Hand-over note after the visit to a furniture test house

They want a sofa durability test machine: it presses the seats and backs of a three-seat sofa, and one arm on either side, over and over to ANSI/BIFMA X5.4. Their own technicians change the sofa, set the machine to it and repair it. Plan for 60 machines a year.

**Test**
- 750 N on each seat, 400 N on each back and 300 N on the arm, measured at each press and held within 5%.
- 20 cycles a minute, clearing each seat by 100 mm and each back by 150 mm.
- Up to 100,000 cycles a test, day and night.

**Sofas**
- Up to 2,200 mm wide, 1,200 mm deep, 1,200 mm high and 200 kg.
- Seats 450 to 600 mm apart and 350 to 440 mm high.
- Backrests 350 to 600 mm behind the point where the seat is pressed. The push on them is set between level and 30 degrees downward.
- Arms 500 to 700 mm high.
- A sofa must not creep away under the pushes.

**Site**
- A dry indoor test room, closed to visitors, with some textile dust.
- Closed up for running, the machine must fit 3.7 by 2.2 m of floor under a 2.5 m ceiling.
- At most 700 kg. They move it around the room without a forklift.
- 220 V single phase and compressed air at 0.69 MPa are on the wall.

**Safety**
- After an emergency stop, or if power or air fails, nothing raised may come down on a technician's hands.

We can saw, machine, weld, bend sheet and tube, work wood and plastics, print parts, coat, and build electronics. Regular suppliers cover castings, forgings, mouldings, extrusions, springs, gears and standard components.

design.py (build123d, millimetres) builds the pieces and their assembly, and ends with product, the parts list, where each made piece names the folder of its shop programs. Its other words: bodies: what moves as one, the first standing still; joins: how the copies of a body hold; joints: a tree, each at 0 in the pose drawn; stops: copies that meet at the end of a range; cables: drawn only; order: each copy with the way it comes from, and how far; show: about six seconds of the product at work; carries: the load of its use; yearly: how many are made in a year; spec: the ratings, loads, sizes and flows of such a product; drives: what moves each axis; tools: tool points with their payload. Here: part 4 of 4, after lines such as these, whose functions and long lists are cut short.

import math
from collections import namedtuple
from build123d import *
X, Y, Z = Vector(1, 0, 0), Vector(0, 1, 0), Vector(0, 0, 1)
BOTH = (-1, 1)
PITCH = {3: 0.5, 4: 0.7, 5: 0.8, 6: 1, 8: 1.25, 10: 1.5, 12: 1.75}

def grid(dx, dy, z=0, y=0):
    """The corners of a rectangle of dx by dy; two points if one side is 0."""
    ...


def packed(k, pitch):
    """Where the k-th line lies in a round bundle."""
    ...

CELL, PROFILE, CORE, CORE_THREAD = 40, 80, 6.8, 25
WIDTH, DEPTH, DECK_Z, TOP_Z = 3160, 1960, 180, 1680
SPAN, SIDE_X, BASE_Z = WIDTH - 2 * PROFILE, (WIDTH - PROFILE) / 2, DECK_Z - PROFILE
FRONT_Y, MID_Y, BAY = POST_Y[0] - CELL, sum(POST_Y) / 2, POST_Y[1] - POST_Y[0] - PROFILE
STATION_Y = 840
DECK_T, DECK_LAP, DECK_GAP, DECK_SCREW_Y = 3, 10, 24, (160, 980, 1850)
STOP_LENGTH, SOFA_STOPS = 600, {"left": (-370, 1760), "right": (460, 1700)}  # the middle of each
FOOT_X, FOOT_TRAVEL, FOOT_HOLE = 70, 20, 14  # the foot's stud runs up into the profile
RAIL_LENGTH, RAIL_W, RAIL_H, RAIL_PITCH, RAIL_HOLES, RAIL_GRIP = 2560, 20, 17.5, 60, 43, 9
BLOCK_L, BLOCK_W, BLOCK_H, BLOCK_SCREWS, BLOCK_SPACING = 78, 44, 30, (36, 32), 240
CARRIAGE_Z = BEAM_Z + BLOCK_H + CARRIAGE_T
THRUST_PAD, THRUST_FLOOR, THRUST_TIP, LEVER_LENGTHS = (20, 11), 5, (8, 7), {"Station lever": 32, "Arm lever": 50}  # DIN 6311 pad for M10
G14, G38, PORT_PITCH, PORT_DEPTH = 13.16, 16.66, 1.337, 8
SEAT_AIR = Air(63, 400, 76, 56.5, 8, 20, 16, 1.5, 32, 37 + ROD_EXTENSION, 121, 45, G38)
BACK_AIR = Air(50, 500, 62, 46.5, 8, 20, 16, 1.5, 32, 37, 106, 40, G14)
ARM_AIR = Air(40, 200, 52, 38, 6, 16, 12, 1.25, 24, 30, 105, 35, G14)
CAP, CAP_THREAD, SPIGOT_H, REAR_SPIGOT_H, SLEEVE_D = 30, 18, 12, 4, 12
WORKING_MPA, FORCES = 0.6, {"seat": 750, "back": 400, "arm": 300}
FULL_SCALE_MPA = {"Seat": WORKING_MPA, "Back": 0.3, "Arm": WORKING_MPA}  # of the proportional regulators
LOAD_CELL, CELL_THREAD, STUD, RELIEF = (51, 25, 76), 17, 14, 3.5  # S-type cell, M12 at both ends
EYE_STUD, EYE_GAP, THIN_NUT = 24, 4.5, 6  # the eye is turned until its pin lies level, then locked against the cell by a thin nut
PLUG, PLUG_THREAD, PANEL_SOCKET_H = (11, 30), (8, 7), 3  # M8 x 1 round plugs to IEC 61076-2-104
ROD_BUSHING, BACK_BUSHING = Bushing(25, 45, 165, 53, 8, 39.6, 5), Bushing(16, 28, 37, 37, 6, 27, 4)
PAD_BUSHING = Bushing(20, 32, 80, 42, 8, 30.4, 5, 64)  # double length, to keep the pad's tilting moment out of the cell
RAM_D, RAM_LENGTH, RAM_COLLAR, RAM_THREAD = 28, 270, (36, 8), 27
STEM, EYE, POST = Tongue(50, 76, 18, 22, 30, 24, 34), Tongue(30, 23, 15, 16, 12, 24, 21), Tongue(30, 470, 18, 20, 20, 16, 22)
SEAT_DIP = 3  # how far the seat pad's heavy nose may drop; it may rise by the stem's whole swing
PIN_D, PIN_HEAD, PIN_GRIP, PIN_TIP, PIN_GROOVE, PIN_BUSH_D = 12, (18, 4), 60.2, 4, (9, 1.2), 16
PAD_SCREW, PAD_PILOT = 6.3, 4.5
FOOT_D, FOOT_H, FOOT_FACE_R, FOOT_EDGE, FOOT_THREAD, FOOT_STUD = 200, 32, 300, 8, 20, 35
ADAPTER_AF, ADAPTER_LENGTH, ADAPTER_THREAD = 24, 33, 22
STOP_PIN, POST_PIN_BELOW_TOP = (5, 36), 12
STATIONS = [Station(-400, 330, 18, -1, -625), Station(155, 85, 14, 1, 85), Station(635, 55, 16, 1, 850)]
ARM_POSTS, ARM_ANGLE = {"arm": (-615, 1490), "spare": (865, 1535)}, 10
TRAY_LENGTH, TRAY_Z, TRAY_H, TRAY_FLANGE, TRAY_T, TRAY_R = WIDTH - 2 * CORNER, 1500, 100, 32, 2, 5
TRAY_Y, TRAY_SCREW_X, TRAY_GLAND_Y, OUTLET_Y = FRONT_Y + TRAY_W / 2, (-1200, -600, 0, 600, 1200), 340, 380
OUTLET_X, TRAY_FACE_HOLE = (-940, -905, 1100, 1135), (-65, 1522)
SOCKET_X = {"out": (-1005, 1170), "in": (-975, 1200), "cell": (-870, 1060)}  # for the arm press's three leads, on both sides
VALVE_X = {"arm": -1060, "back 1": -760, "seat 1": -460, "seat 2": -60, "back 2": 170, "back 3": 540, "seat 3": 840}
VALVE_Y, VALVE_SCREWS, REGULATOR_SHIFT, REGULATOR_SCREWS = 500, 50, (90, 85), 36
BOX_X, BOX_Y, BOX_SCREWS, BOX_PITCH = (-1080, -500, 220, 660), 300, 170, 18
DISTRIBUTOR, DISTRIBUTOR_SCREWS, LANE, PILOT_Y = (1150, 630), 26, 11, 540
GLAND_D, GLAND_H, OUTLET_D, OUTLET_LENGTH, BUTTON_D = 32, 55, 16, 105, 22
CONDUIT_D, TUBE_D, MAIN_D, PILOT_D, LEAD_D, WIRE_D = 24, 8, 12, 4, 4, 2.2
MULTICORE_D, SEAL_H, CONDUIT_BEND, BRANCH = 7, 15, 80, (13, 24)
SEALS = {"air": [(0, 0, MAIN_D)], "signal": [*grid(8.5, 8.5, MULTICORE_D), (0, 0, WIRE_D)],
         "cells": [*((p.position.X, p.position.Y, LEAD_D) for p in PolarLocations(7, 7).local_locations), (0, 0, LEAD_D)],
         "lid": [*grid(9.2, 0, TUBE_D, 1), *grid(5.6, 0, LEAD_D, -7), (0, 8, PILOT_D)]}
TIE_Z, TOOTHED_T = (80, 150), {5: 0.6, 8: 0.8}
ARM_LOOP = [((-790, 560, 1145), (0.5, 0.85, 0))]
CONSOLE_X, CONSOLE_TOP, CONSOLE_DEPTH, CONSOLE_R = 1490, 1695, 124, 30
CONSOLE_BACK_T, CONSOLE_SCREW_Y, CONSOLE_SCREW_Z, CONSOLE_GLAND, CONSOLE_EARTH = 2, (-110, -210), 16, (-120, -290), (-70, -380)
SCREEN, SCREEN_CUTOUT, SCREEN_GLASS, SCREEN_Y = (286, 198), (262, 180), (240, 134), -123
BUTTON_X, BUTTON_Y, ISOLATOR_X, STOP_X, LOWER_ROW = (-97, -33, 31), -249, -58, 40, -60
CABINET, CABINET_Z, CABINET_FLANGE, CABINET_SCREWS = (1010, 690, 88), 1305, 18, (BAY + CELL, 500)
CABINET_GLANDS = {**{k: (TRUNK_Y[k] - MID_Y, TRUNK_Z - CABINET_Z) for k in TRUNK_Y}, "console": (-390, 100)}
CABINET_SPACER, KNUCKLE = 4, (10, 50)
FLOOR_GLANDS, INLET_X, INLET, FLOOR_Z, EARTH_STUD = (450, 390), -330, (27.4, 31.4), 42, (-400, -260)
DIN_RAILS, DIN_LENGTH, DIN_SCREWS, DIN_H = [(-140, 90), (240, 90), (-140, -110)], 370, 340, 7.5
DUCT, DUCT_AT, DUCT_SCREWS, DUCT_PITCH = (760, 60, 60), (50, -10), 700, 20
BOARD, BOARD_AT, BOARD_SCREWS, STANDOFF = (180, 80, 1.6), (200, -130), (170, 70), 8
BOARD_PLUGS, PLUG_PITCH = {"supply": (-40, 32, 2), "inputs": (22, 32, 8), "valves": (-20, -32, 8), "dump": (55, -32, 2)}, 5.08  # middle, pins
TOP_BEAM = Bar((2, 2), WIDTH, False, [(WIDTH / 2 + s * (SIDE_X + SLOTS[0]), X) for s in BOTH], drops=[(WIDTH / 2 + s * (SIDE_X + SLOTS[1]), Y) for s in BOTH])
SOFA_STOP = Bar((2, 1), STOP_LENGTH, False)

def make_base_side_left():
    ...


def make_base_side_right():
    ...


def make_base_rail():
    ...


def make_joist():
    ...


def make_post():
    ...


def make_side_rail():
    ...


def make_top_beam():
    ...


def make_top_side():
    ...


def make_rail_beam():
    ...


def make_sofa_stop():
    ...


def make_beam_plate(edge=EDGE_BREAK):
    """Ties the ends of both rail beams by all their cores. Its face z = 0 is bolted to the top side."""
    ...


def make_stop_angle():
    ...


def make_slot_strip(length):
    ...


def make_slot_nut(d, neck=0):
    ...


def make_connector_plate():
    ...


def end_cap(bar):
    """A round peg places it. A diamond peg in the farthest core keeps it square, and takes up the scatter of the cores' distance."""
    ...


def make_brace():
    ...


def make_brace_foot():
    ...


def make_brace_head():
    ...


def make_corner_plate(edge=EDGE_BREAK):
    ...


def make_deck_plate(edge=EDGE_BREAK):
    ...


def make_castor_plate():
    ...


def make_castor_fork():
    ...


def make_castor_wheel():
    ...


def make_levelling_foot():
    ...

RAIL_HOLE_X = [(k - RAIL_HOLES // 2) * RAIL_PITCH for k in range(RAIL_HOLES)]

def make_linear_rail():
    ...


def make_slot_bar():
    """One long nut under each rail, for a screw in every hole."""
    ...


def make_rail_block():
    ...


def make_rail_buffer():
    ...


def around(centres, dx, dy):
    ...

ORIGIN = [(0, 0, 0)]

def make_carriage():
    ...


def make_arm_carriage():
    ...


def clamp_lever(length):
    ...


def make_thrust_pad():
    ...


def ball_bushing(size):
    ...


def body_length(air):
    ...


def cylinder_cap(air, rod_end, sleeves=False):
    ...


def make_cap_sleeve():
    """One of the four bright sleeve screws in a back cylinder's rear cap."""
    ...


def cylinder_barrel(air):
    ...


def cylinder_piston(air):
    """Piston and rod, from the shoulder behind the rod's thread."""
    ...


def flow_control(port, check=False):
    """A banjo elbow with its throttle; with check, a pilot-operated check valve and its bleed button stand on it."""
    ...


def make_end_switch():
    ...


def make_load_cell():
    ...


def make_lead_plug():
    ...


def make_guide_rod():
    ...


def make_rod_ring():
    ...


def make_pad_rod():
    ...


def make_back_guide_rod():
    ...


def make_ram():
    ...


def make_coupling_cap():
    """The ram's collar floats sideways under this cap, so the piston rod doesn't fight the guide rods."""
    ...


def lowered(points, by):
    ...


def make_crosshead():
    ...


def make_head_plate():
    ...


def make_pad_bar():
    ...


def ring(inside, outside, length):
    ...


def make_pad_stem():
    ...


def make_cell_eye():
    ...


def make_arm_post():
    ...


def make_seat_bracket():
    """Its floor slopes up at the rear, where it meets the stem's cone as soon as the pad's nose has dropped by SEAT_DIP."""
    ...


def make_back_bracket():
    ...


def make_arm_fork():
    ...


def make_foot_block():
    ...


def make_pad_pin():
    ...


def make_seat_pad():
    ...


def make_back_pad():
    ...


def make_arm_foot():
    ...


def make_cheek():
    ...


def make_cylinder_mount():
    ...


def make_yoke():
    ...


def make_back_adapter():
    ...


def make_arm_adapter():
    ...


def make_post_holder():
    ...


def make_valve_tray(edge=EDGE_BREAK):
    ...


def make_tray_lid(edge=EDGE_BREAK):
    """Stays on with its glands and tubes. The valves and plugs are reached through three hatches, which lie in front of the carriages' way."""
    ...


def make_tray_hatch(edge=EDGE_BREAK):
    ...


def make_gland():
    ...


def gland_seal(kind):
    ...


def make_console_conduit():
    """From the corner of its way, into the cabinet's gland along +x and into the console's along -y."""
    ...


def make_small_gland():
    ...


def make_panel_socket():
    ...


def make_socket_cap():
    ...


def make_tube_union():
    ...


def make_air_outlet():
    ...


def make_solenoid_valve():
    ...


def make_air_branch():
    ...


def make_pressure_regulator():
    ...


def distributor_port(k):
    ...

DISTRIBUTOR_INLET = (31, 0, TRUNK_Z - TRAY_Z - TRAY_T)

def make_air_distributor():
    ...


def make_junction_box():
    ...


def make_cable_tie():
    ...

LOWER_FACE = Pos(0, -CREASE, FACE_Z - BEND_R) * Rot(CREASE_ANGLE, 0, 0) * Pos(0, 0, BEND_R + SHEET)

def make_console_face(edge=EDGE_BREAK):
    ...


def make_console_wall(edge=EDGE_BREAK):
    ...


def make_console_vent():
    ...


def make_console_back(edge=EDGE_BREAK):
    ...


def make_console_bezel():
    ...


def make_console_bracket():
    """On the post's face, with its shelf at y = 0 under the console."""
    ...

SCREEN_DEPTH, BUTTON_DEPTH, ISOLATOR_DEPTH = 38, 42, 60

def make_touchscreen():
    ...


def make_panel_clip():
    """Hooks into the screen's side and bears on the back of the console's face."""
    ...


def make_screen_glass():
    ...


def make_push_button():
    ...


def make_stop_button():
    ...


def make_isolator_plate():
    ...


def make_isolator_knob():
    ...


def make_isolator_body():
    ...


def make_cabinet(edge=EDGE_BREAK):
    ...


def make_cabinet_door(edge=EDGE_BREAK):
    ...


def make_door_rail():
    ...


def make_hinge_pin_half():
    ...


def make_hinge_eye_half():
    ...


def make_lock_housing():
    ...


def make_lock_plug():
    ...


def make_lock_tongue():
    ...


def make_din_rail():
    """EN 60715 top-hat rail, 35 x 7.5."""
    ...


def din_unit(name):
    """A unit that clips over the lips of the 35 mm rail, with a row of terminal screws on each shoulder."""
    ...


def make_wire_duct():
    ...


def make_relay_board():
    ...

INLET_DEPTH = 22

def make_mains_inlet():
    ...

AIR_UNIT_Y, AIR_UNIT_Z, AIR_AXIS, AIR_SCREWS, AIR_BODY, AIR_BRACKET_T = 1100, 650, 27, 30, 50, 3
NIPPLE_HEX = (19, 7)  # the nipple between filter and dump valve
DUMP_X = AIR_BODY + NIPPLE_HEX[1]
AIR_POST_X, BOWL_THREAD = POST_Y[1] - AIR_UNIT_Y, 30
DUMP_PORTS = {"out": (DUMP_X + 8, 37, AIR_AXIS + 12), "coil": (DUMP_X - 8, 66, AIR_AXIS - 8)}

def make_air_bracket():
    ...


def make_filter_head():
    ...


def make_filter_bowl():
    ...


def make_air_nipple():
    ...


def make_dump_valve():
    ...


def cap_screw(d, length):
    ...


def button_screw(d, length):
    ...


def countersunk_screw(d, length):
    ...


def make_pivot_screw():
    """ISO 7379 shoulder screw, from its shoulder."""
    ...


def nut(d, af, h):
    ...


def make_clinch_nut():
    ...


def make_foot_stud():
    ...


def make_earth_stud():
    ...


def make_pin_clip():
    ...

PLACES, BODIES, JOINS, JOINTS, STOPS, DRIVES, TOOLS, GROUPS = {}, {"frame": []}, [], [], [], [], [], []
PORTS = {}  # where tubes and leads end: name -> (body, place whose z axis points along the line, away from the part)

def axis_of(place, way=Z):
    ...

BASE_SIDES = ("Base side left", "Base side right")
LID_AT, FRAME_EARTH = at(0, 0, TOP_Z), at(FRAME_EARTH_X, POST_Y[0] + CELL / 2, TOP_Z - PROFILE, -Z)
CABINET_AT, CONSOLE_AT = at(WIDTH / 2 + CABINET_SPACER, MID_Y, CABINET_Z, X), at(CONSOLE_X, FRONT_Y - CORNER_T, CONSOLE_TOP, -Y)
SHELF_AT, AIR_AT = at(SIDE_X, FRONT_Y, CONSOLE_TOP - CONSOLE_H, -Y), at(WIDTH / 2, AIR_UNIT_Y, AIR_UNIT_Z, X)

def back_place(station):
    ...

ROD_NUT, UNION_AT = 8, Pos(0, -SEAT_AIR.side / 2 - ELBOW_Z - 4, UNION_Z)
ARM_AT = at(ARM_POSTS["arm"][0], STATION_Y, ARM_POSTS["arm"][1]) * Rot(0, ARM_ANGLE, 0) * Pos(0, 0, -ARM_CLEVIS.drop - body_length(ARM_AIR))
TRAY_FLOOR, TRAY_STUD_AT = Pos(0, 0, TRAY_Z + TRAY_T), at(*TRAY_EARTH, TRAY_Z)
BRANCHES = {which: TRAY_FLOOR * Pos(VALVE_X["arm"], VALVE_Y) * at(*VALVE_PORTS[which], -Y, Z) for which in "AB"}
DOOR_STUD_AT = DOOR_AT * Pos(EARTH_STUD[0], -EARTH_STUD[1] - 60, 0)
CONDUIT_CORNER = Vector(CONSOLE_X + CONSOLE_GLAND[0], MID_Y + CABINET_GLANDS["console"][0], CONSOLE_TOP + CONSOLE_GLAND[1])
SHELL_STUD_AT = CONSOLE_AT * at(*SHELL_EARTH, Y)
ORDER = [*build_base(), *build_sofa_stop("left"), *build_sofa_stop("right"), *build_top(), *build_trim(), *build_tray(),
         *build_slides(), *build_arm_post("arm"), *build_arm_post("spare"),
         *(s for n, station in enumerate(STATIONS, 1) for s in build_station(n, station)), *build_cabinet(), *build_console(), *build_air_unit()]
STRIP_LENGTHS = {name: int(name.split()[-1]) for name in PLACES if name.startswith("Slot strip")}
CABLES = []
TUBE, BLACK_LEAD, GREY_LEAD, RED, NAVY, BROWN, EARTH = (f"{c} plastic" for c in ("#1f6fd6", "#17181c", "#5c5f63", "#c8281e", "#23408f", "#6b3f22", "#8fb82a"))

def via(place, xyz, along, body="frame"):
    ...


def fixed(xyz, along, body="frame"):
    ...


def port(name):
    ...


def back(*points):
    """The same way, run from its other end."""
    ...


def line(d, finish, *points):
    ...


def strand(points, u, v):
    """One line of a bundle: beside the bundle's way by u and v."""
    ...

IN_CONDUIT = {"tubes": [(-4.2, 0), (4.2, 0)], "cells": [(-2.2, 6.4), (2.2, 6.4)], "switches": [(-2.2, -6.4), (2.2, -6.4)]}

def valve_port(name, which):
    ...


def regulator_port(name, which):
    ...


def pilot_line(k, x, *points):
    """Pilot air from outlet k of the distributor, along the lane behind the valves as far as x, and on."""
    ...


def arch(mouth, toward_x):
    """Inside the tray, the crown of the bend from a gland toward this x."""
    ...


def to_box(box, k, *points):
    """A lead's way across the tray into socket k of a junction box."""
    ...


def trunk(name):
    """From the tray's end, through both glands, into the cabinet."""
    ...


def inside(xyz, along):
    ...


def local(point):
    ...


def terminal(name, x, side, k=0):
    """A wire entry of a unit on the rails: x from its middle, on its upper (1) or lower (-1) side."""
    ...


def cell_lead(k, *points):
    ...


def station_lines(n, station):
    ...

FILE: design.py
def arm_lines():
    middle = sum(OUTLET_X[:2]) / 2
    sleeve = [fixed((middle, OUTLET_Y, TRAY_Z - OUTLET_LENGTH - 55), -Z), *(fixed(*p) for p in ARM_LOOP), via(ARM_AT, (-40, -75, 180), (0.25, 0.4, 1), "arm unit")]
    line(CONDUIT_D - 2, BLACK_LEAD, *sleeve)
    sockets = {lead: [fixed((x, OUTLET_Y, TRAY_Z + 10), Z) for x in xs] for lead, xs in SOCKET_X.items()}
    plugs = {lead: [port(f"arm plug {lead}"), fixed((xs[0], OUTLET_Y, TRAY_Z - OUTLET_LENGTH + 15), -Z)] for lead, xs in SOCKET_X.items()}
    for which, end, x, spare_x, lay, sensed in zip("BA", ("out", "in"), OUTLET_X, OUTLET_X[2:], IN_CONDUIT["tubes"], IN_CONDUIT["switches"]):
        start, second = (via(BRANCHES[which], mouth, Z) for mouth in grid(BRANCH[0], 0, BRANCH[1]))
        bulkhead, spare = (fixed((place, OUTLET_Y, TRAY_Z + 14), -Z) for place in (x, spare_x))
        line(TUBE_D, TUBE, start, *back(arch(bulkhead, start.at.X)), bulkhead)
        lane = [fixed((along, FRONT_Y + CELL, TRAY_Z + 70 + lay[0]), X) for along in (second.at.X + 130, spare_x - 180)]
        line(TUBE_D, TUBE, second, *lane, *back(arch(spare, 0)), spare)
        over = [via(ARM_AT, (5, -65, 225), (1, 0.1, 0), "arm unit"), via(ARM_AT, (38, -55, 180), -Z, "arm unit")] * (end == "out")
        line(TUBE_D, TUBE, fixed((x, OUTLET_Y, TRAY_Z - OUTLET_LENGTH), -Z), *strand(sleeve, *lay), *over, *back(port(f"arm port {end}")))
        turn = [via(ARM_AT, (-40, -25, 195), (0, -0.3, 1), "arm unit"), via(ARM_AT, (-38, -48, 215), -Y, "arm unit")] if end == "out" else [via(ARM_AT, (-32, -20, 287), -Y, "arm unit")]
        line(LEAD_D, BLACK_LEAD, port(f"arm switch {end}"), *turn, *back(*plugs[end], *strand(sleeve, *sensed)))
        left, right = sockets[end]
        to_box(0, 6 + (end == "in"), left, fixed(left.at + Vector(-20, 0, 22), -X))
        to_box(0, 4 + (end == "in"), right, arch(right, 0))
    line(LEAD_D, BLACK_LEAD, port("arm cell"), via(ARM_AT, (-70, -125, -175), (-1, 0, 0.2), "arm unit"), via(ARM_AT, (-60, -30, 60), Z, "arm unit"),
         via(ARM_AT, (-46, -22, 190), Z, "arm unit"), via(ARM_AT, (-40, -45, 218), -Y, "arm unit"), *back(*plugs["cell"], *strand(sleeve, *IN_CONDUIT["cells"][0])))
    for k, start in zip((0, 7), sockets["cell"]):
        cell_lead(k, start)


def tray_lines():
    manifold, face = TRAY_FLOOR * Pos(*DISTRIBUTOR), AIR_AT * Pos(0, 0, AIR_BRACKET_T)
    gland, floor = CABINET_GLANDS["air"], -CABINET[1] / 2
    line(MAIN_D, TUBE, via(face, DUMP_PORTS["out"], Y), *(inside((FLOOR_GLANDS[0], y, FLOOR_Z), Y) for y in (floor - GLAND_H - 5, floor + 20, gland[1] - 40)),
         inside((FLOOR_GLANDS[0] - 90, gland[1] + 50, 62), -X), inside((gland[0] + 52, gland[1], 66), -X), *back(*trunk("air")), via(manifold, DISTRIBUTOR_INLET, -X))
    for k, name in enumerate(reversed(VALVE_X)):
        start, end = via(manifold, distributor_port(k), -X), regulator_port(name, "in")
        line(TUBE_D, TUBE, start, *[fixed((end.at.X + 170, start.at.Y, start.at.Z), -X)] * (k > 0), *back(end))
        line(TUBE_D, TUBE, regulator_port(name, "out"), *back(valve_port(name, "P")))
        pilot_line(k, VALVE_X[name] + 160, *back(valve_port(name, "X")))
        box = 0 if name == "arm" else int(name[-1])
        first = 4 if "seat" in name else 2 if name == "arm" else 0 if STATIONS[box - 1].gland_x > BOX_X[box] else 6
        to_box(box, first, valve_port(name, "coil"))
        to_box(box, first + 1, regulator_port(name, "plug"))


def in_duct(end, toward_x):
    """From a terminal through the nearest slot into the wire duct, heading for this x."""
    x, y, z = local(end)
    slot, row, side = round(x / DUCT_PITCH) * DUCT_PITCH, math.copysign(1, y - DUCT_AT[1]), math.copysign(1, toward_x - x)
    slot += max(-3, min(3, x - slot))
    return [end, inside((slot, DUCT_AT[1] + row * (DUCT[1] / 2 - 1), max(z, 24)), -row * Y), inside((slot + side * 16, DUCT_AT[1] + row * 10, max(z, 24)), side * X)]


def wire(finish, a, b, d=WIRE_D):
    line(d, finish, *in_duct(a, local(b).X), *back(*in_duct(b, local(a).X)))


def board_plug(name, pin):
    x, y, pins = BOARD_PLUGS[name]
    return inside((BOARD_AT[0] + x + (pin - (pins + 1) / 2) * PLUG_PITCH, BOARD_AT[1] + y, STANDOFF + BOARD[2] + 3), math.copysign(1, y) * Y)


def stud(place, along, body="frame"):
    """The ring terminal under an earth stud's nut."""
    return via(place, Vector(along) * 4.5 + Z * 5, along, body)

def cabinet_lines():
    def strip(k, side=1):
        return terminal("Terminal strip", 10 * k - 130, side)

    floor, earth = -CABINET[1] / 2, CABINET_AT * Pos(*EARTH_STUD)
    for k, x in enumerate(BOX_X):
        way, end = strand(trunk("signal"), *SEALS["signal"][k][:2]), strip(18 + 2 * k, -1)
        entry, lane = local(way[-1]), (BOX_Y - 35, TRAY_Z + 6 + 8 * (len(BOX_X) - 1 - k))
        line(MULTICORE_D, GREY_LEAD, via(TRAY_FLOOR, (x + BOX_SCREWS / 2 + 8, BOX_Y, 14), X), fixed((x + 200, *lane), X), fixed((TRAY_LENGTH / 2 - 180, *lane), X), *way,
             inside(entry + Vector(-12, -34, 34), (-0.3, -1, 0)), inside((entry.X - 30, -120, 20), -Y), inside((entry.X + 50, -190 - 8 * k, 20), X),
             inside((local(end).X - 55, -190 - 8 * k, 24), X), *back(end))
    wire(BROWN, terminal("Breaker", -10, -1), terminal("Power supply", -10, -1))
    wire(NAVY, terminal("Breaker", 10, -1), terminal("Power supply", -30, -1))
    wire(RED, terminal("Power supply", 10, -1), terminal("Fuse terminal", -8, -1))
    wire(RED, terminal("Fuse terminal", 8, -1), strip(0))
    wire(NAVY, terminal("Power supply", 30, -1), strip(6))
    for k, (name, x) in enumerate((("Safety relay", -30), ("Analogue module", -12), ("PLC", -50))):
        wire(RED, strip(2 * k), terminal(name, x, -1))
        wire(NAVY, strip(6 + 2 * k), terminal(name, x + 4, -1))
    for k in range(4):
        wire(RED, strip(4), terminal("Weighing module", -10, -1, k))
        wire(NAVY, strip(10), terminal("Weighing module", 10, -1, k))
        wire(GREY_LEAD, terminal("PLC", 0, -1), terminal("Weighing module", 0, -1, k), LEAD_D)
    wire(RED, terminal("Safety relay", 30, -1), board_plug("supply", 1))
    wire(NAVY, strip(8), board_plug("supply", 2))
    wire(RED, strip(2), terminal("Safety relay", -2, -1))  # the signal contact
    wire(RED, terminal("Safety relay", 2, -1), terminal("PLC", 30, -1))
    for a, b in ((terminal("PLC", -30, -1), board_plug("inputs", 4)), (strip(20), terminal("PLC", -10, -1)), (strip(22), terminal("Analogue module", 10, -1))):
        wire(GREY_LEAD, a, b, 4)
    for a, b in ((terminal("Analogue module", 0, 1), terminal("PLC", -40, 1)), (strip(26, -1), board_plug("valves", 4))):
        out = a.along * 45
        line(4, GREY_LEAD, a, fixed(a.at + out * 1.6 + Y * 45, Y), fixed(b.at + out - Y * 45, Y), *back(b))
    line(5, BLACK_LEAD, board_plug("dump", 1.5), *(inside((FLOOR_GLANDS[1], y, FLOOR_Z), -Y) for y in (floor + 14, floor - 30)), via(AIR_AT * Pos(0, 0, AIR_BRACKET_T), DUMP_PORTS["coil"], -Y))
    inlet = [inside((INLET_X + x, floor + INLET_DEPTH, FLOOR_Z), Y) for x in (7, 0, -7)]
    line(WIRE_D, EARTH, inlet[2], *back(stud(earth, X)))
    line(WIRE_D, EARTH, stud(earth, -X), inside((-475, -200, 20), Y), inside((-470, -60, 45), (0.3, 0, 1)), *back(stud(DOOR_STUD_AT, -Y, "door")))
    line(WIRE_D, EARTH, stud(earth, X), *back(strip(6, -1)))
    tray_end, cabinet_end = trunk("signal")
    lug = [via(FRAME_EARTH, (s * 7.5, 0, 2), -X) for s in BOTH]
    line(WIRE_D, EARTH, stud(earth, Y), inside((-440, 0, 34), Y), inside(local(cabinet_end) + Vector(0, -28, 28), Y),
         *back(fixed(cabinet_end.at - X * (GLAND_H + 18), X), cabinet_end), lug[1])
    line(WIRE_D, EARTH, lug[0], *back(stud(TRAY_STUD_AT, X), tray_end, fixed(tray_end.at + X * (GLAND_H + 20), X)))

    line(WIRE_D, EARTH, stud(CONSOLE_AT * Pos(*CONSOLE_EARTH), X), via(CONSOLE_AT, (60, -420, 18), -Y), *back(stud(SHELL_STUD_AT, X)))
    to_console = [inside((*CABINET_GLANDS["console"], 14), -Z), fixed(CONDUIT_CORNER + X * CONDUIT_BEND, -X), fixed(CONDUIT_CORNER - Y * CONDUIT_BEND, -Y),
                  via(CONSOLE_AT, (*CONSOLE_GLAND, 14), Z)]
    front, lower = CONSOLE_AT * Pos(0, 0, CONSOLE_DEPTH), CONSOLE_AT * LOWER_FACE
    x, y = CABINET_GLANDS["console"]

    def ducted(name, dx):
        return [*in_duct(terminal(name, dx, 1 if name == "Terminal strip" else -1), -WIDTH), inside((DUCT_AT[0] - DUCT[0] / 2 - 10, DUCT_AT[1], 36), -X)]

    poles = [via(lower, (ISOLATOR_X + u, LOWER_ROW + v, -ISOLATOR_DEPTH), Z) for u, v, _ in grid(20, 30)]
    cores = [(BROWN, inlet[:1], poles[0]), (NAVY, inlet[1:2], poles[2]), (BROWN, [terminal("Breaker", -10, 1)], poles[1]), (NAVY, [terminal("Breaker", 10, 1)], poles[3])]
    cores += [(RED, ducted("Safety relay", dx), via(lower, (STOP_X + u, LOWER_ROW + v, -BUTTON_DEPTH), Z)) for dx, (u, v, _) in zip((-12, -8, 8, 12), grid(8, 8))]
    cores += [(RED, ducted(name, dx + 2 * s), via(front, (bx + 4 * s, BUTTON_Y, -BUTTON_DEPTH), Z))
              for (name, dx), bx in zip((("PLC", 10), ("Safety relay", 20), ("PLC", 50)), BUTTON_X) for s in BOTH]
    cores += [(finish, ducted(name, dx), via(front, (u, SCREEN_Y - 70, -SCREEN_DEPTH), Z))
              for finish, name, dx, u in ((RED, "Terminal strip", -110, -100), (NAVY, "Terminal strip", -50, -90), (GREY_LEAD, "PLC", -32, -60))]
    cores += [(EARTH, [stud(earth, Y)], *back(stud(CONSOLE_AT * Pos(*CONSOLE_EARTH), Y)))]
    for k, (finish, start, end) in enumerate(cores):
        way, above = strand(to_console, *packed(k, WIRE_D + 0.4)), local(start[-1]).Y > y
        turn = [inside((x + 70, y + 75, 48), -X), inside(local(way[0]) + Vector(5, 28, 28), (-0.2, -1, 0))] if above else [inside(local(way[0]) + Vector(0, -28, 28), Y)]
        line(WIRE_D, finish, *start, *turn, *way, *[via(CONSOLE_AT, (CONSOLE_GLAND[0] + 12, CONSOLE_GLAND[1] - 28, 36), (0.5, -1, 0))] * (finish == EARTH), end)


for number, each in enumerate(STATIONS, 1):
    station_lines(number, each)
arm_lines()
tray_lines()
cabinet_lines()


def copies(name, piece):
    return [place * piece for place in PLACES[name]]


if __name__ == "__main__":
    assembly = Compound(children=[
        *copies("Joist", make_joist()),  # Joist
        *copies("Slot nut M8", make_slot_nut(8)),  # Slot nut M8
        *copies("Stop nut M8", make_slot_nut(8, DECK_T)),  # Stop nut M8
        *copies("Base rail", make_base_rail()),  # Base rail
        *copies("Connector plate", make_connector_plate()),  # Connector plate
        *copies("Button screw M8x20", button_screw(8, 20)),  # Button screw M8x20
        *copies("Base side left", make_base_side_left()),  # Base side left
        *copies("Post", make_post()),  # Post
        *copies("Base side right", make_base_side_right()),  # Base side right
        *copies("Castor fork", make_castor_fork()),  # Castor fork
        *copies("Castor wheel", make_castor_wheel()),  # Castor wheel
        *copies("Levelling foot", make_levelling_foot()),  # Levelling foot
        *copies("Thin nut M12", nut(12, 18, THIN_NUT)),  # Thin nut M12
        *copies("Castor plate", make_castor_plate()),  # Castor plate
        *copies("Button screw M6x12", button_screw(6, 12)),  # Button screw M6x12
        *copies("Cap screw M8x20", cap_screw(8, 20)),  # Cap screw M8x20
        *copies("Deck plate", make_deck_plate()),  # Deck plate
        *copies("Button screw M8x12", button_screw(8, 12)),  # Button screw M8x12
        *copies("Side rail", make_side_rail()),  # Side rail
        *copies("Brace", make_brace()),  # Brace
        *copies("Brace foot", make_brace_foot()),  # Brace foot
        *copies("Brace head", make_brace_head()),  # Brace head
        *copies("Cap screw M8x16", cap_screw(8, 16)),  # Cap screw M8x16
        *copies("Sofa stop", make_sofa_stop()),  # Sofa stop
        *copies("Stop cap", end_cap(SOFA_STOP)),  # Stop cap
        *copies("Stop angle", make_stop_angle()),  # Stop angle
        *copies("Button screw M8x16", button_screw(8, 16)),  # Button screw M8x16
        *copies("Rail beam", make_rail_beam()),  # Rail beam
        *copies("Slot bar", make_slot_bar()),  # Slot bar
        *copies("Beam plate", make_beam_plate()),  # Beam plate
        *copies("Countersunk screw M8x25", countersunk_screw(8, 25)),  # Countersunk screw M8x25
        *copies("Top side", make_top_side()),  # Top side
        *copies("Top beam", make_top_beam()),  # Top beam
        *copies("Corner plate", make_corner_plate()),  # Corner plate
        *copies("Linear rail", make_linear_rail()),  # Linear rail
        *copies("Cap screw M5x16", cap_screw(5, 16)),  # Cap screw M5x16
        *copies("Slot strip 910", make_slot_strip(910)),  # Slot strip 910
        *copies("Slot strip 1180", make_slot_strip(1180)),  # Slot strip 1180
        *copies("Slot strip 1000", make_slot_strip(1000)),  # Slot strip 1000
        *copies("Slot strip 780", make_slot_strip(780)),  # Slot strip 780
        *copies("Slot strip 430", make_slot_strip(430)),  # Slot strip 430
        *copies("Slot strip 600", make_slot_strip(600)),  # Slot strip 600
        *copies("Slot strip 3000", make_slot_strip(3000)),  # Slot strip 3000
        *copies("Slot strip 1960", make_slot_strip(1960)),  # Slot strip 1960
        *copies("Slot strip 208", make_slot_strip(208)),  # Slot strip 208
        *copies("Slot strip 678", make_slot_strip(678)),  # Slot strip 678
        *copies("Slot strip 300", make_slot_strip(300)),  # Slot strip 300
        *copies("Slot strip 1420", make_slot_strip(1420)),  # Slot strip 1420
        *copies("Slot strip 2520", make_slot_strip(2520)),  # Slot strip 2520
        *copies("Slot strip 1800", make_slot_strip(1800)),  # Slot strip 1800
        *copies("End cap", end_cap(TOP_BEAM)),  # End cap
        *copies("Valve tray", make_valve_tray()),  # Valve tray
        *copies("Gland M32", make_gland()),  # Gland M32
        *copies("Gland nut M32", nut(GLAND_D, 41, 7)),  # Gland nut M32
        *copies("Gland seal signal", gland_seal("signal")),  # Gland seal signal
        *copies("Gland seal cells", gland_seal("cells")),  # Gland seal cells
        *copies("Gland seal air", gland_seal("air")),  # Gland seal air
        *copies("Air outlet", make_air_outlet()),  # Air outlet
        *copies("Panel socket", make_panel_socket()),  # Panel socket
        *copies("Lead plug", make_lead_plug()),  # Lead plug
        *copies("Socket cap", make_socket_cap()),  # Socket cap
        *copies("Gland nut M16", nut(OUTLET_D, 22, 5)),  # Gland nut M16
        *copies("Gland M16", make_small_gland()),  # Gland M16
        *copies("Solenoid valve", make_solenoid_valve()),  # Solenoid valve
        *copies("Air branch", make_air_branch()),  # Air branch
        *copies("Pressure regulator", make_pressure_regulator()),  # Pressure regulator
        *copies("Back regulator", make_pressure_regulator()),  # Back regulator
        *copies("Junction box", make_junction_box()),  # Junction box
        *copies("Air distributor", make_air_distributor()),  # Air distributor
        *copies("Button screw M4x8", button_screw(4, 8)),  # Button screw M4x8
        *copies("Tray lid", make_tray_lid()),  # Tray lid
        *copies("Tray hatch", make_tray_hatch()),  # Tray hatch
        *copies("Gland seal lid", gland_seal("lid")),  # Gland seal lid
        *copies("Button screw M8x10", button_screw(8, 10)),  # Button screw M8x10
        *copies("Thrust pad", make_thrust_pad()),  # Thrust pad
        *copies("Arm lever", clamp_lever(LEVER_LENGTHS["Arm lever"])),  # Arm lever
        *copies("Rail block", make_rail_block()),  # Rail block
        *copies("Arm carriage", make_arm_carriage()),  # Arm carriage
        *copies("Cap screw M5x20", cap_screw(5, 20)),  # Cap screw M5x20
        *copies("Station lever", clamp_lever(LEVER_LENGTHS["Station lever"])),  # Station lever
        *copies("Carriage", make_carriage()),  # Carriage
        *copies("Rail buffer", make_rail_buffer()),  # Rail buffer
        *copies("Cap screw M8x25", cap_screw(8, 25)),  # Cap screw M8x25
        *copies("Post holder", make_post_holder()),  # Post holder
        *copies("Arm post", make_arm_post()),  # Arm post
        *copies("Stop pin", ring(3, STOP_PIN[0] + 0.04, STOP_PIN[1])),  # Stop pin
        *copies("Arm fork", make_arm_fork()),  # Arm fork
        *copies("Cap screw M8x40", cap_screw(8, 40)),  # Cap screw M8x40
        *copies("Cap screw M8x50", cap_screw(8, 50)),  # Cap screw M8x50
        *copies("Cap screw M10x40", cap_screw(10, 40)),  # Cap screw M10x40
        *copies("Arm barrel", cylinder_barrel(ARM_AIR)),  # Arm barrel
        *copies("Arm rod cap", cylinder_cap(ARM_AIR, True)),  # Arm rod cap
        *copies("Arm rear cap", cylinder_cap(ARM_AIR, False)),  # Arm rear cap
        *copies("Arm piston", cylinder_piston(ARM_AIR)),  # Arm piston
        *copies("Flow control", flow_control(G14)),  # Flow control
        *copies("Seat flow control", flow_control(G38)),  # Seat flow control
        *copies("Check valve", flow_control(G38, True)),  # Check valve
        *copies("Tube union", make_tube_union()),  # Tube union
        *copies("End switch", make_end_switch()),  # End switch
        *copies("Arm adapter", make_arm_adapter()),  # Arm adapter
        *copies("Load cell", make_load_cell()),  # Load cell
        *copies("Cell eye", make_cell_eye()),  # Cell eye
        *copies("Pin bush", ring(PIN_D + 0.01, PIN_BUSH_D + 0.04, EYE.width)),  # Pin bush
        *copies("Cap screw M6x25", cap_screw(6, 25)),  # Cap screw M6x25
        *copies("Rod nut M12", nut(12, 18, THIN_NUT)),  # Rod nut M12
        *copies("Foot block", make_foot_block()),  # Foot block
        *copies("Arm foot", make_arm_foot()),  # Arm foot
        *copies("Foot stud", make_foot_stud()),  # Foot stud
        *copies("Pad pin", make_pad_pin()),  # Pad pin
        *copies("Pin clip", make_pin_clip()),  # Pin clip
        *copies("Seat barrel", cylinder_barrel(SEAT_AIR)),  # Seat barrel
        *copies("Seat rod cap", cylinder_cap(SEAT_AIR, True)),  # Seat rod cap
        *copies("Seat rear cap", cylinder_cap(SEAT_AIR, False)),  # Seat rear cap
        *copies("Seat piston", cylinder_piston(SEAT_AIR)),  # Seat piston
        *copies("Rod bushing", ball_bushing(ROD_BUSHING)),  # Rod bushing
        *copies("Cap screw M8x30", cap_screw(8, 30)),  # Cap screw M8x30
        *copies("Rod nut M16", nut(16, 24, ROD_NUT)),  # Rod nut M16
        *copies("Crosshead", make_crosshead()),  # Crosshead
        *copies("Ram", make_ram()),  # Ram
        *copies("Coupling cap", make_coupling_cap()),  # Coupling cap
        *copies("Cap screw M5x25", cap_screw(5, 25)),  # Cap screw M5x25
        *copies("Guide rod", make_guide_rod()),  # Guide rod
        *copies("Rod ring", make_rod_ring()),  # Rod ring
        *copies("Cap screw M8x45", cap_screw(8, 45)),  # Cap screw M8x45
        *copies("Pad stem", make_pad_stem()),  # Pad stem
        *copies("Pad bar", make_pad_bar()),  # Pad bar
        *copies("Cap screw M12x20", cap_screw(12, 20)),  # Cap screw M12x20
        *copies("Pad rod", make_pad_rod()),  # Pad rod
        *copies("Head plate", make_head_plate()),  # Head plate
        *copies("Cylinder mount", make_cylinder_mount()),  # Cylinder mount
        *copies("Cheek", make_cheek()),  # Cheek
        *copies("Back barrel", cylinder_barrel(BACK_AIR)),  # Back barrel
        *copies("Back rod cap", cylinder_cap(BACK_AIR, True)),  # Back rod cap
        *copies("Back rear cap", cylinder_cap(BACK_AIR, False, True)),  # Back rear cap
        *copies("Back cap sleeve", make_cap_sleeve()),  # Back cap sleeve
        *copies("Back piston", cylinder_piston(BACK_AIR)),  # Back piston
        *copies("Back bushing", ball_bushing(BACK_BUSHING)),  # Back bushing
        *copies("Cap screw M4x16", cap_screw(4, 16)),  # Cap screw M4x16
        *copies("Cap screw M8x35", cap_screw(8, 35)),  # Cap screw M8x35
        *copies("Yoke", make_yoke()),  # Yoke
        *copies("Back guide rod", make_back_guide_rod()),  # Back guide rod
        *copies("Back adapter", make_back_adapter()),  # Back adapter
        *copies("Pivot screw", make_pivot_screw()),  # Pivot screw
        *copies("Washer M8", ring(8.4, 16, 1.6)),  # Washer M8
        *copies("Back pad", make_back_pad()),  # Back pad
        *copies("Back bracket", make_back_bracket()),  # Back bracket
        *copies("Pad screw", button_screw(PAD_SCREW, 38)),  # Pad screw
        *copies("Pad rod bush", ball_bushing(PAD_BUSHING)),  # Pad rod bush
        *copies("Cap screw M10x25", cap_screw(10, 25)),  # Cap screw M10x25
        *copies("Seat pad", make_seat_pad()),  # Seat pad
        *copies("Seat bracket", make_seat_bracket()),  # Seat bracket
        *copies("Cable tie", make_cable_tie()),  # Cable tie
        *copies("Cabinet", make_cabinet()),  # Cabinet
        *copies("Door rail", make_door_rail()),  # Door rail
        *copies("Hinge pin half", make_hinge_pin_half()),  # Hinge pin half
        *copies("Clinch nut M4", make_clinch_nut()),  # Clinch nut M4
        *copies("Standoff", ring(3, 4.2, STANDOFF)),  # Standoff
        *copies("Earth stud", make_earth_stud()),  # Earth stud
        *copies("Toothed washer", ring(5.3, 10, TOOTHED_T[5])),  # Toothed washer
        *copies("Toothed washer M8", ring(8.4, 15, TOOTHED_T[8])),  # Toothed washer M8
        *copies("Nut M5", nut(5, 8, 4.7)),  # Nut M5
        *copies("Mains inlet", make_mains_inlet()),  # Mains inlet
        *copies("DIN rail", make_din_rail()),  # DIN rail
        *copies("Wire duct", make_wire_duct()),  # Wire duct
        *copies("Button screw M4x6", button_screw(4, 6)),  # Button screw M4x6
        *copies("Breaker", din_unit("Breaker")),  # Breaker
        *copies("Power supply", din_unit("Power supply")),  # Power supply
        *copies("Fuse terminal", din_unit("Fuse terminal")),  # Fuse terminal
        *copies("Safety relay", din_unit("Safety relay")),  # Safety relay
        *copies("PLC", din_unit("PLC")),  # PLC
        *copies("Weighing module", din_unit("Weighing module")),  # Weighing module
        *copies("Analogue module", din_unit("Analogue module")),  # Analogue module
        *copies("Terminal strip", din_unit("Terminal strip")),  # Terminal strip
        *copies("Relay board", make_relay_board()),  # Relay board
        *copies("Cap screw M3x8", cap_screw(3, 8)),  # Cap screw M3x8
        *copies("Cabinet door", make_cabinet_door()),  # Cabinet door
        *copies("Hinge eye half", make_hinge_eye_half()),  # Hinge eye half
        *copies("Lock housing", make_lock_housing()),  # Lock housing
        *copies("Lock plug", make_lock_plug()),  # Lock plug
        *copies("Panel nut M22", nut(BUTTON_D, 27, 6)),  # Panel nut M22
        *copies("Lock tongue", make_lock_tongue()),  # Lock tongue
        *copies("Cabinet spacer", ring(8.4, 24, CABINET_SPACER)),  # Cabinet spacer
        *copies("Console back", make_console_back()),  # Console back
        *copies("Console conduit", make_console_conduit()),  # Console conduit
        *copies("Console face", make_console_face()),  # Console face
        *copies("Touchscreen", make_touchscreen()),  # Touchscreen
        *copies("Screen glass", make_screen_glass()),  # Screen glass
        *copies("Panel clip", make_panel_clip()),  # Panel clip
        *copies("Console wall", make_console_wall()),  # Console wall
        *copies("Console vent", make_console_vent()),  # Console vent
        *copies("Console bezel", make_console_bezel()),  # Console bezel
        *copies("Button screw M3x8", button_screw(3, 8)),  # Button screw M3x8
        *copies("Nut M3", nut(3, 5.5, 2.4)),  # Nut M3
        *copies("Green button", make_push_button()),  # Green button
        *copies("Red button", make_push_button()),  # Red button
        *copies("Emergency stop", make_stop_button()),  # Emergency stop
        *copies("Isolator plate", make_isolator_plate()),  # Isolator plate
        *copies("Isolator knob", make_isolator_knob()),  # Isolator knob
        *copies("Isolator body", make_isolator_body()),  # Isolator body
        *copies("Console bracket", make_console_bracket()),  # Console bracket
        *copies("Filter head", make_filter_head()),  # Filter head
        *copies("Filter bowl", make_filter_bowl()),  # Filter bowl
        *copies("Regulator lock ring", ring(30, 38, 12)),  # Regulator lock ring
        *copies("Air bracket", make_air_bracket()),  # Air bracket
        *copies("Air nipple", make_air_nipple()),  # Air nipple
        *copies("Dump valve", make_dump_valve()),  # Dump valve
        *copies("Button screw M4x10", button_screw(4, 10)),  # Button screw M4x10
    ])


# ======== The product

def made(material, finish, *names):
    return {name: {"folder": name.lower().replace(" ", "_"), "material": material, "finish": finish} for name in names}


def bought(name, finish, grams=None, threads=(), **more):
    return {"bought": name, "finish": finish, **({"grams": grams} if grams else {}), **({"threads": list(threads)} if threads else {}), **more}


def threads(d, mouths, way, length, pitch=None, male=False):
    return [{"male": male, "d": d, "pitch": pitch or PITCH[d], "from": mouth, "to": Vector(mouth) + way * length} for mouth in mouths]


def cylinder_name(air):
    return f"double-acting air cylinder ISO 15552 {air.bore} x {air.stroke}, WH {air.stand_out}, cushioned, magnetic, NBR seals"


def cylinder_pieces(kind, air, grams, caps="#23282e paint"):
    name, port = cylinder_name(air), threads(air.port, [(0, -air.side / 2, CAP / 2)], Y, PORT_DEPTH + 2, PORT_PITCH)
    rear = threads(air.screw, grid(air.square, air.square, CAP), -Z, CAP_THREAD) * (air is not BACK_AIR)
    return {f"{kind} barrel": bought(name, "aluminium", grams[0]),
            f"{kind} rod cap": bought(name, caps, grams[1], port + threads(air.screw, grid(air.square, air.square), Z, CAP_THREAD)),
            f"{kind} rear cap": bought(name, caps, grams[1], port + rear),
            f"{kind} piston": bought(name, "chrome", grams[2], threads(air.thread, ORIGIN, -Z, air.thread_length, air.pitch, True))}


def port_thread(d, z=0, way=-Z):
    return threads(d, [(0, 0, z)], way, PORT_DEPTH, PORT_PITCH, True)


def plug_thread(mouth, way):
    return threads(PLUG_THREAD[0], [mouth], way, PLUG_THREAD[1], 1, True)


BLUE, GREY, BLACK = "#1e9be6", "#d5dcdc paint", "#17181c"
STANDARD = {"Cap": "ISO4762", "Button": "ISO7380", "Countersunk": "ISO10642"}
PANEL_THREAD = threads(BUTTON_D, ORIGIN, -Z, 10, 1, True)
CASTOR_NAME, HINGE_NAME, LOCK_NAME = "swivel castor 63 mm, 200 kg", "weld-on lift-off hinge 100 mm", "quarter-turn cam lock M22"
LEVER_NAME = "adjustable clamp lever screw M10 with swivel thrust pad"
SCREEN_NAME, ISOLATOR_NAME, FILTER_NAME = "10 inch touchscreen panel 24 V 7 W", "rotary main switch 2-pole 250 V 20 A", "air filter-regulator G3/8 with gauge, 10 bar"
PIECES = {
    **made("aluminium 6063-T6", "aluminium", *BASE_SIDES, "Base rail", "Joist", "Post", "Side rail", "Top beam", "Top side", "Rail beam", "Sofa stop", "Stop angle", "Brace"),
    **made("PVC", BLUE + " plastic", *STRIP_LENGTHS),
    **made("aluminium 6061-T6", "aluminium", "Brace foot", "Brace head", "Carriage", "Arm carriage", "Crosshead", "Head plate", "Pad bar", "Pad stem", "Seat bracket",
           "Back bracket", "Arm fork", "Foot block", "Cheek", "Cylinder mount", "Yoke", "Post holder", "Rail buffer", "Beam plate"),
    **made("aluminium 6061-T6", "#2a86d6 paint", "Corner plate"),
    **made("stainless steel 430", "stainless steel", "Deck plate"),
    **made("mild steel S235", "zinc steel", "Castor plate"),
    **made("hardened shaft steel", "chrome", "Guide rod", "Pad rod", "Back guide rod"),
    **made("steel C45", "nickel", "Ram", "Coupling cap", "Cell eye", "Arm post", "Pad pin", "Back adapter", "Arm adapter"),
    **made("plywood", BLACK + " paint", "Seat pad", "Back pad"),
    **made("acetal (POM)", BLACK + " plastic", "Arm foot"),
    **made("steel DC01", GREY, "Console face", "Console wall", "Console back", "Console bracket", "Cabinet", "Cabinet door", "Door rail"),
    **made("aluminium 5052-H32", "#bcc4c2 paint", "Valve tray", "Tray lid", "Tray hatch"),
    **made("steel DC01", BLACK + " paint", "Air bracket"),
    **made("acrylic", BLUE + " plastic", "Console bezel"),
    **made("FR4", "green plastic", "Relay board"),
    **{name: {"bought": f"{STANDARD[name.split()[0]]} {name.split()[2]}", "finish": "stainless steel"} for name in PLACES if name.split()[0] in STANDARD},
    **{name: {"bought": size} for name, size in {
        "Thin nut M12": "ISO4035 M12", "Rod nut M12": "ISO4035 M12x1.25", "Rod nut M16": "ISO4035 M16x1.5", "Nut M5": "ISO4032 M5", "Nut M3": "ISO4032 M3", "Washer M8": "ISO7089 M8",
        "Pin clip": "DIN6799 9", "Clinch nut M4": "CLINCH M4", "Standoff": "STANDOFF M3x8", "Earth stud": "STUD M5x12", "Pad screw": "TAPPING 6.3x38"}.items()},
    "Cap screw M5x16": {"bought": "ISO4762 M5x16", "finish": "blackened steel"},  # class 12.9, for the rails
    "Slot nut M8": bought("roll-in T-slot nut M8, slot 8, with spring ball and contact ribs", "zinc steel", 18, threads(8, [(0, 0, -0.2)], -Z, 10.3)),
    "Stop nut M8": bought("T-slot nut M8, slot 8, with high guide neck and spring ball", "zinc steel", 21, threads(8, [(0, 0, DECK_T - 0.2)], -Z, 10.3 + DECK_T)),
    "Slot bar": bought(f"T-slot bar for guide rails, slot 8, {RAIL_LENGTH} long, tapped M5 every {RAIL_PITCH}", "zinc steel", 1420, threads(5, [(x, 0, -0.2) for x in RAIL_HOLE_X], -Z, 5.8)),
    "Connector plate": bought("standard profile fastening plate, slot 8, with contact ribs", "zinc steel", 10),
    "Toothed washer M8": bought("toothed lock washer DIN 6798 A 8.4", "zinc steel", 0.8),
    "Rod ring": bought("circlip DIN 471 25 x 1.2", "stainless steel", 2, material="stainless spring steel 301", flexible=True),
    "Stop cap": bought("profile end cap 80 x 40", "light grey plastic", 14, material="PA6"),
    "Pivot screw": bought("shoulder screw ISO 7379 10 x 12, M8", "blackened steel", 22, threads(8, ORIGIN, -Z, 11, male=True)),
    "Cabinet spacer": bought("spacer washer 8.4 x 24 x 4", "zinc steel", 12), "Panel clip": bought("panel mounting clip for the touchscreen", "zinc steel", 8),
    "Toothed washer": bought("toothed lock washer DIN 6798 A 5.3", "zinc steel", 0.3),
    "Stop pin": bought("spring pin ISO 8752 5 x 36", "stainless steel", 4),
    "End cap": bought("profile end cap 80 x 80", "#2b333c plastic", 28, material="PA6"),
    "Castor fork": bought(CASTOR_NAME, "zinc steel", 330), "Castor wheel": bought(CASTOR_NAME, "#1d2f2c plastic", 120),
    "Levelling foot": bought("levelling foot 60, M12", "zinc steel", 260, threads(12, [(0, 0, 31)], Z, BASE_Z + FOOT_TRAVEL - 31, male=True)),
    "Linear rail": bought(f"linear guide rail HGR20 x {RAIL_LENGTH}", "steel", 5650),
    "Rail block": bought("linear guide block HGH20CA, preloaded, sealed", "steel", 300, threads(5, grid(*BLOCK_SCREWS, BLOCK_H), -Z, 7)),
    **{name: bought(LEVER_NAME, "black paint", 110, threads(10, [(0, 0, THRUST_TIP[1])], Z, length - THRUST_TIP[1], male=True)) for name, length in LEVER_LENGTHS.items()},
    "Thrust pad": bought(LEVER_NAME, "blackened steel", 15),
    # Triple length, because the back's 400 N put up to 87 N m on each rod.
    "Rod bushing": bought("square-flanged triple-length linear ball bushing, 25 mm bore", "steel", 950), "Back bushing": bought("flanged linear ball bushing LMK16UU", "steel", 120),
    "Pad rod bush": bought("square-flanged double-length linear ball bushing with pilot end, 20 mm bore", "steel", 260),
    "Pin bush": bought("sintered bronze bush 12 x 16 x 24", "bronze", 15),
    **cylinder_pieces("Seat", SEAT_AIR, (1320, 340, 1700)), **cylinder_pieces("Arm", ARM_AIR, (450, 150, 540)),
    **cylinder_pieces("Back", BACK_AIR, (1280, 210, 1620), "#2f4254 paint"), "Back cap sleeve": bought(cylinder_name(BACK_AIR), "zinc steel", 10),
    "Flow control": bought("flow control elbow fitting G1/4, 8 mm push-in", "brass", 45, port_thread(G14)),
    "Seat flow control": bought("flow control elbow fitting G3/8, 8 mm push-in", "brass", 65, port_thread(G38)),
    "Check valve": bought("pilot-operated check valve G3/8 with flow control and bleed button, 8 mm push-in, 4 mm pilot", "brass", 110, port_thread(G38)),
    "Tube union": bought("straight union, 8 mm push-in", "#1c3f9c plastic", 8),
    "Air nipple": bought("hexagon nipple G3/8, with sealant on both threads", "brass", 30, port_thread(G38) + port_thread(G38, NIPPLE_HEX[1], Z)),
    "Air branch": bought("plug-in Y fitting, 8 mm push-in", "black plastic", 12),
    **{f"Gland seal {kind}": bought(f"slit sealing insert for an M32 gland, {len(holes)}-hole", "black rubber", 6, material="rubber NBR") for kind, holes in SEALS.items()},
    "Console conduit": bought("flexible conduit 24 mm", "black plastic", 25, material="PA6", flexible=True),  # corrugated
    "Foot stud": bought(f"threaded rod DIN 976 M12 x {FOOT_STUD}", "zinc steel", 25, threads(12, [(0, 0, -FOOT_STUD / 2)], Z, FOOT_STUD, male=True)),
    "End switch": bought("cylinder reed switch 24 V, 2-wire, with slot clip", "black plastic", 8),
    "Load cell": bought("S-type load cell 200 kg, safe overload 150%, M12, 4-pole M8 socket", "#6f665e paint", 600,
                        threads(12, ORIGIN, -Z, CELL_THREAD) + threads(12, lowered(ORIGIN, LOAD_CELL[2]), Z, CELL_THREAD) + plug_thread((LOAD_CELL[0] / 2, 0, -LOAD_CELL[2] / 2), X)),
    "Lead plug": bought("keyed M8 cable plug, 4-pole, shielded, 30 V", "nickel", 12, threads(PLUG_THREAD[0], ORIGIN, Z, PLUG_THREAD[1] + 2, 1)),
    "Socket cap": bought("protective cap for an M8 socket", "black plastic", 1, threads(PLUG_THREAD[0], ORIGIN, Z, PLUG_THREAD[1] + 2, 1)),
    "Panel socket": bought("keyed M8 panel socket, 4-pole, shielded, 30 V", "nickel", 18, threads(OUTLET_D, ORIGIN, -Z, 10, 1.5, True) + plug_thread((0, 0, PANEL_SOCKET_H), Z)),
    "Console vent": bought("snap-in vent grille 94 x 44", "#3a3632 plastic", 14, material="PA6"),
    "Cable tie": bought("double-loop cable tie", "white plastic", 2, material="PA6"),
    "Gland M32": bought("conduit gland M32", "black plastic", 45, threads(GLAND_D, ORIGIN, -Z, 12, 1.5, True)),
    "Gland nut M32": bought("gland lock nut M32", "black plastic", 8, threads(GLAND_D, ORIGIN, Z, 7, 1.5)),
    "Gland M16": bought("cable gland M16", "black plastic", 8, threads(OUTLET_D, ORIGIN, -Z, 8, 1.5, True)),
    "Gland nut M16": bought("gland lock nut M16", "nickel", 8, threads(OUTLET_D, ORIGIN, Z, 5, 1.5)),
    "Air outlet": bought("bulkhead shut-off fitting M16, 8 mm push-in", "#161c4a plastic", 60, threads(OUTLET_D, ORIGIN, -Z, 14, 1.5, True)),
    "Solenoid valve": bought("5/2 solenoid valve G1/4, spring return, external pilot, 0 to 0.8 MPa, 24 V 3 W", "aluminium", 340, threads(4, grid(VALVE_SCREWS, 0), Z, 9)),
    **{name: bought(f"proportional pressure regulator 0 to {FULL_SCALE_MPA[kind]} MPa, 24 V 3 W, 0-10 V", "light grey plastic", 350, threads(4, grid(REGULATOR_SCREWS, 0), Z, 8))
       for name, kind in (("Pressure regulator", "Seat"), ("Back regulator", "Back"))},
    "Air distributor": bought("air distributor, 12 mm to 7 x 8 mm and 10 x 4 mm push-in", "aluminium", 260, threads(4, grid(DISTRIBUTOR_SCREWS, 0), Z, 9)),
    "Junction box": bought("M8 junction box, 8 keyed sockets, 24 V", "black plastic", 160, threads(4, grid(BOX_SCREWS, 0), Z, 9)),
    "Touchscreen": bought(SCREEN_NAME, "#7b808c plastic", 900), "Screen glass": bought(SCREEN_NAME, "#5f7c98 plastic", 150),
    "Green button": bought("push button 22 mm, normally open, 24 V", "#2fb594 plastic", 35, PANEL_THREAD),
    "Red button": bought("push button 22 mm, normally closed, 24 V", "#d9262e plastic", 35, PANEL_THREAD),
    "Emergency stop": bought("emergency stop button 22 mm, 2 NC, twist release, 24 V", "#e2312d plastic", 60, PANEL_THREAD),
    "Panel nut M22": bought("panel nut M22 x 1", "black plastic", 4, threads(BUTTON_D, ORIGIN, Z, 6, 1)),
    "Isolator plate": bought(ISOLATOR_NAME, "#f7cf5a plastic", 40, PANEL_THREAD), "Isolator knob": bought(ISOLATOR_NAME, "#e2312d plastic", 15),
    "Isolator body": bought(ISOLATOR_NAME, "black plastic", 110),
    "Hinge pin half": bought(HINGE_NAME, GREY, 25, material="mild steel S235"), "Hinge eye half": bought(HINGE_NAME, GREY, 15, material="mild steel S235"),
    "Lock housing": bought(LOCK_NAME, "chrome", 30, PANEL_THREAD), "Lock plug": bought(LOCK_NAME, "chrome", 20), "Lock tongue": bought(LOCK_NAME, "zinc steel", 20),
    "DIN rail": bought(f"DIN rail 35 x 7.5 x {DIN_LENGTH}", "zinc steel", 130), "Wire duct": bought("slotted wire duct 60 x 60", "grey plastic", 200, material="PVC"),
    "Mains inlet": bought("mains inlet socket IEC C14 250 V with T2A fuse, snap-in", "black plastic", 18, material="PA6"),
    "Breaker": bought("circuit breaker 2-pole 230 V C6", "white plastic", 200), "Power supply": bought("DIN rail power supply 230 V to 24 V 100 W, class II", "dark grey plastic", 270),
    "Fuse terminal": bought("fuse terminal 24 V 4 A", "grey plastic", 40), "Safety relay": bought("safety relay 24 V, two channels, manual reset", "yellow plastic", 300),
    "PLC": bought("PLC 24 V 8 W, 24 inputs, 16 transistor outputs", "dark grey plastic", 480), "Weighing module": bought("PLC load cell module, 2 channels, 24 V 2 W", "dark grey plastic", 130),
    "Analogue module": bought("PLC analogue output module, 8 x 0-10 V, 24 V 3 W", "dark grey plastic", 130), "Terminal strip": bought("terminal strip, 28 two-tier terminals", "grey plastic", 350),

    "Filter head": bought(FILTER_NAME, "#23282e paint", 380, threads(4, grid(0, AIR_SCREWS), Z, 9) + threads(BOWL_THREAD, [(0, -27, AIR_AXIS)], Y, 10, 1.5)
                          + threads(G38, [(AIR_BODY / 2, 0, AIR_AXIS)], -X, PORT_DEPTH + 2, PORT_PITCH)),
    "Filter bowl": bought(FILTER_NAME, "light grey plastic", 120, threads(BOWL_THREAD, ORIGIN, -Z, 8, 1.5, True)),
    "Regulator lock ring": bought(FILTER_NAME, "#e8543c plastic", 5),
    "Dump valve": bought("3/2 soft-start dump valve G3/8, 24 V 3 W", "#23282e paint", 380, threads(4, around([(DUMP_X, 0, 0)], 0, AIR_SCREWS), Z, 9)
                         + threads(G38, [(DUMP_X - AIR_BODY / 2, 0, AIR_AXIS)], X, PORT_DEPTH + 2, PORT_PITCH)),
}
PIECES["Ram"]["threads"] = threads(SEAT_AIR.thread, [(0, 0, RAM_LENGTH)], -Z, RAM_THREAD, SEAT_AIR.pitch)
PIECES["Cell eye"]["threads"] = threads(12, [(0, 0, EYE.length + EYE_STUD)], -Z, EYE_STUD - RELIEF, male=True)
for piece_name, size in (("Back adapter", BACK_AIR), ("Arm adapter", ARM_AIR)):
    PIECES[piece_name]["threads"] = threads(size.thread, ORIGIN, Z, ADAPTER_THREAD, size.pitch) + threads(12, [(0, 0, ADAPTER_LENGTH + STUD)], -Z, STUD - RELIEF, male=True)


def heads_at(lift):
    return {f"seat {n} press": s.lift - lift for n, s in enumerate(STATIONS, 1)}


product = {
    "name": "Three-station pneumatic sofa durability tester",
    "yearly": 60,
    "pieces": PIECES, "cables": CABLES, "order": ORDER, "stops": STOPS,
    "bodies": BODIES, "joints": JOINTS,
    "joins": JOINS,  # nuts, studs and standoffs listed as pressed are self-clinching; all threads on the frame and presses take medium threadlocker
    "drives": DRIVES,  # the ratings are the push at each regulator's full scale; the pull is 10 to 16% less, by the rod's area
    "tools": TOOLS,
    "show": [{"move": {**heads_at(SEAT_AIR.stroke), "door lock": 90}, "seconds": 1},
             {"move": {"arm carriage position": -385, "station 1 position": -200, "station 2 position": -155, "station 3 position": -35, "arm angle": -ARM_ANGLE,
                       "arm height": 40, **{f"back {n} angle": 20 - s.back_angle for n, s in enumerate(STATIONS, 1)},
                       **{f"{name} stop depth": 1500 - y for name, (x, y) in SOFA_STOPS.items()},
                       **{f"{name} stop reach": math.copysign(720, x) - x for name, (x, y) in SOFA_STOPS.items()}}, "seconds": 1.2},
             {"move": {**heads_at(80), **{f"seat pad {n} tilt": -SEAT_DIP for n in (1, 2, 3)}}, "seconds": 1.1},
             {"move": {"arm press": 160, **{f"back {n} press": 280 for n in (1, 2, 3)}}, "seconds": 1},
             {"move": {"arm press": 0, **{f"back {n} press": 0 for n in (1, 2, 3)}}, "seconds": 1},
             {"move": {**heads_at(SEAT_AIR.stroke), **{f"seat pad {n} tilt": 0 for n in (1, 2, 3)}}, "seconds": 0.9}],
    "carries": [{"on": ["Deck plate-1", "Deck plate-2"], "newtons": 2000 + 3 * FORCES["seat"] + FORCES["arm"]}],  # a 200 kg sofa under the seat and arm presses
    "spec": {"size": [3280, 1960, 2310], "grams": 524000, "volts": 220, "watts": 200,
             "flows": [{"of": "air", "bar": 10 * WORKING_MPA, "bore": 4, "in": PORTS["seat 1 port in"][1].position,
                        "out": [STATIONS[0].x, STATION_Y, CARRIAGE_Z + body_length(SEAT_AIR) - CAP / 2]}],
             "loads": [{"on": f"Seat pad-{n}", "newtons": FORCES["seat"], "way": Z} for n in (1, 2, 3)] + [{"on": "Arm foot-1", "newtons": FORCES["arm"], "way": Z}]
             + [{"on": f"Back pad-{n}", "newtons": FORCES["back"], "way": axis_of(back_place(s))} for n, s in enumerate(STATIONS, 1)]},
}
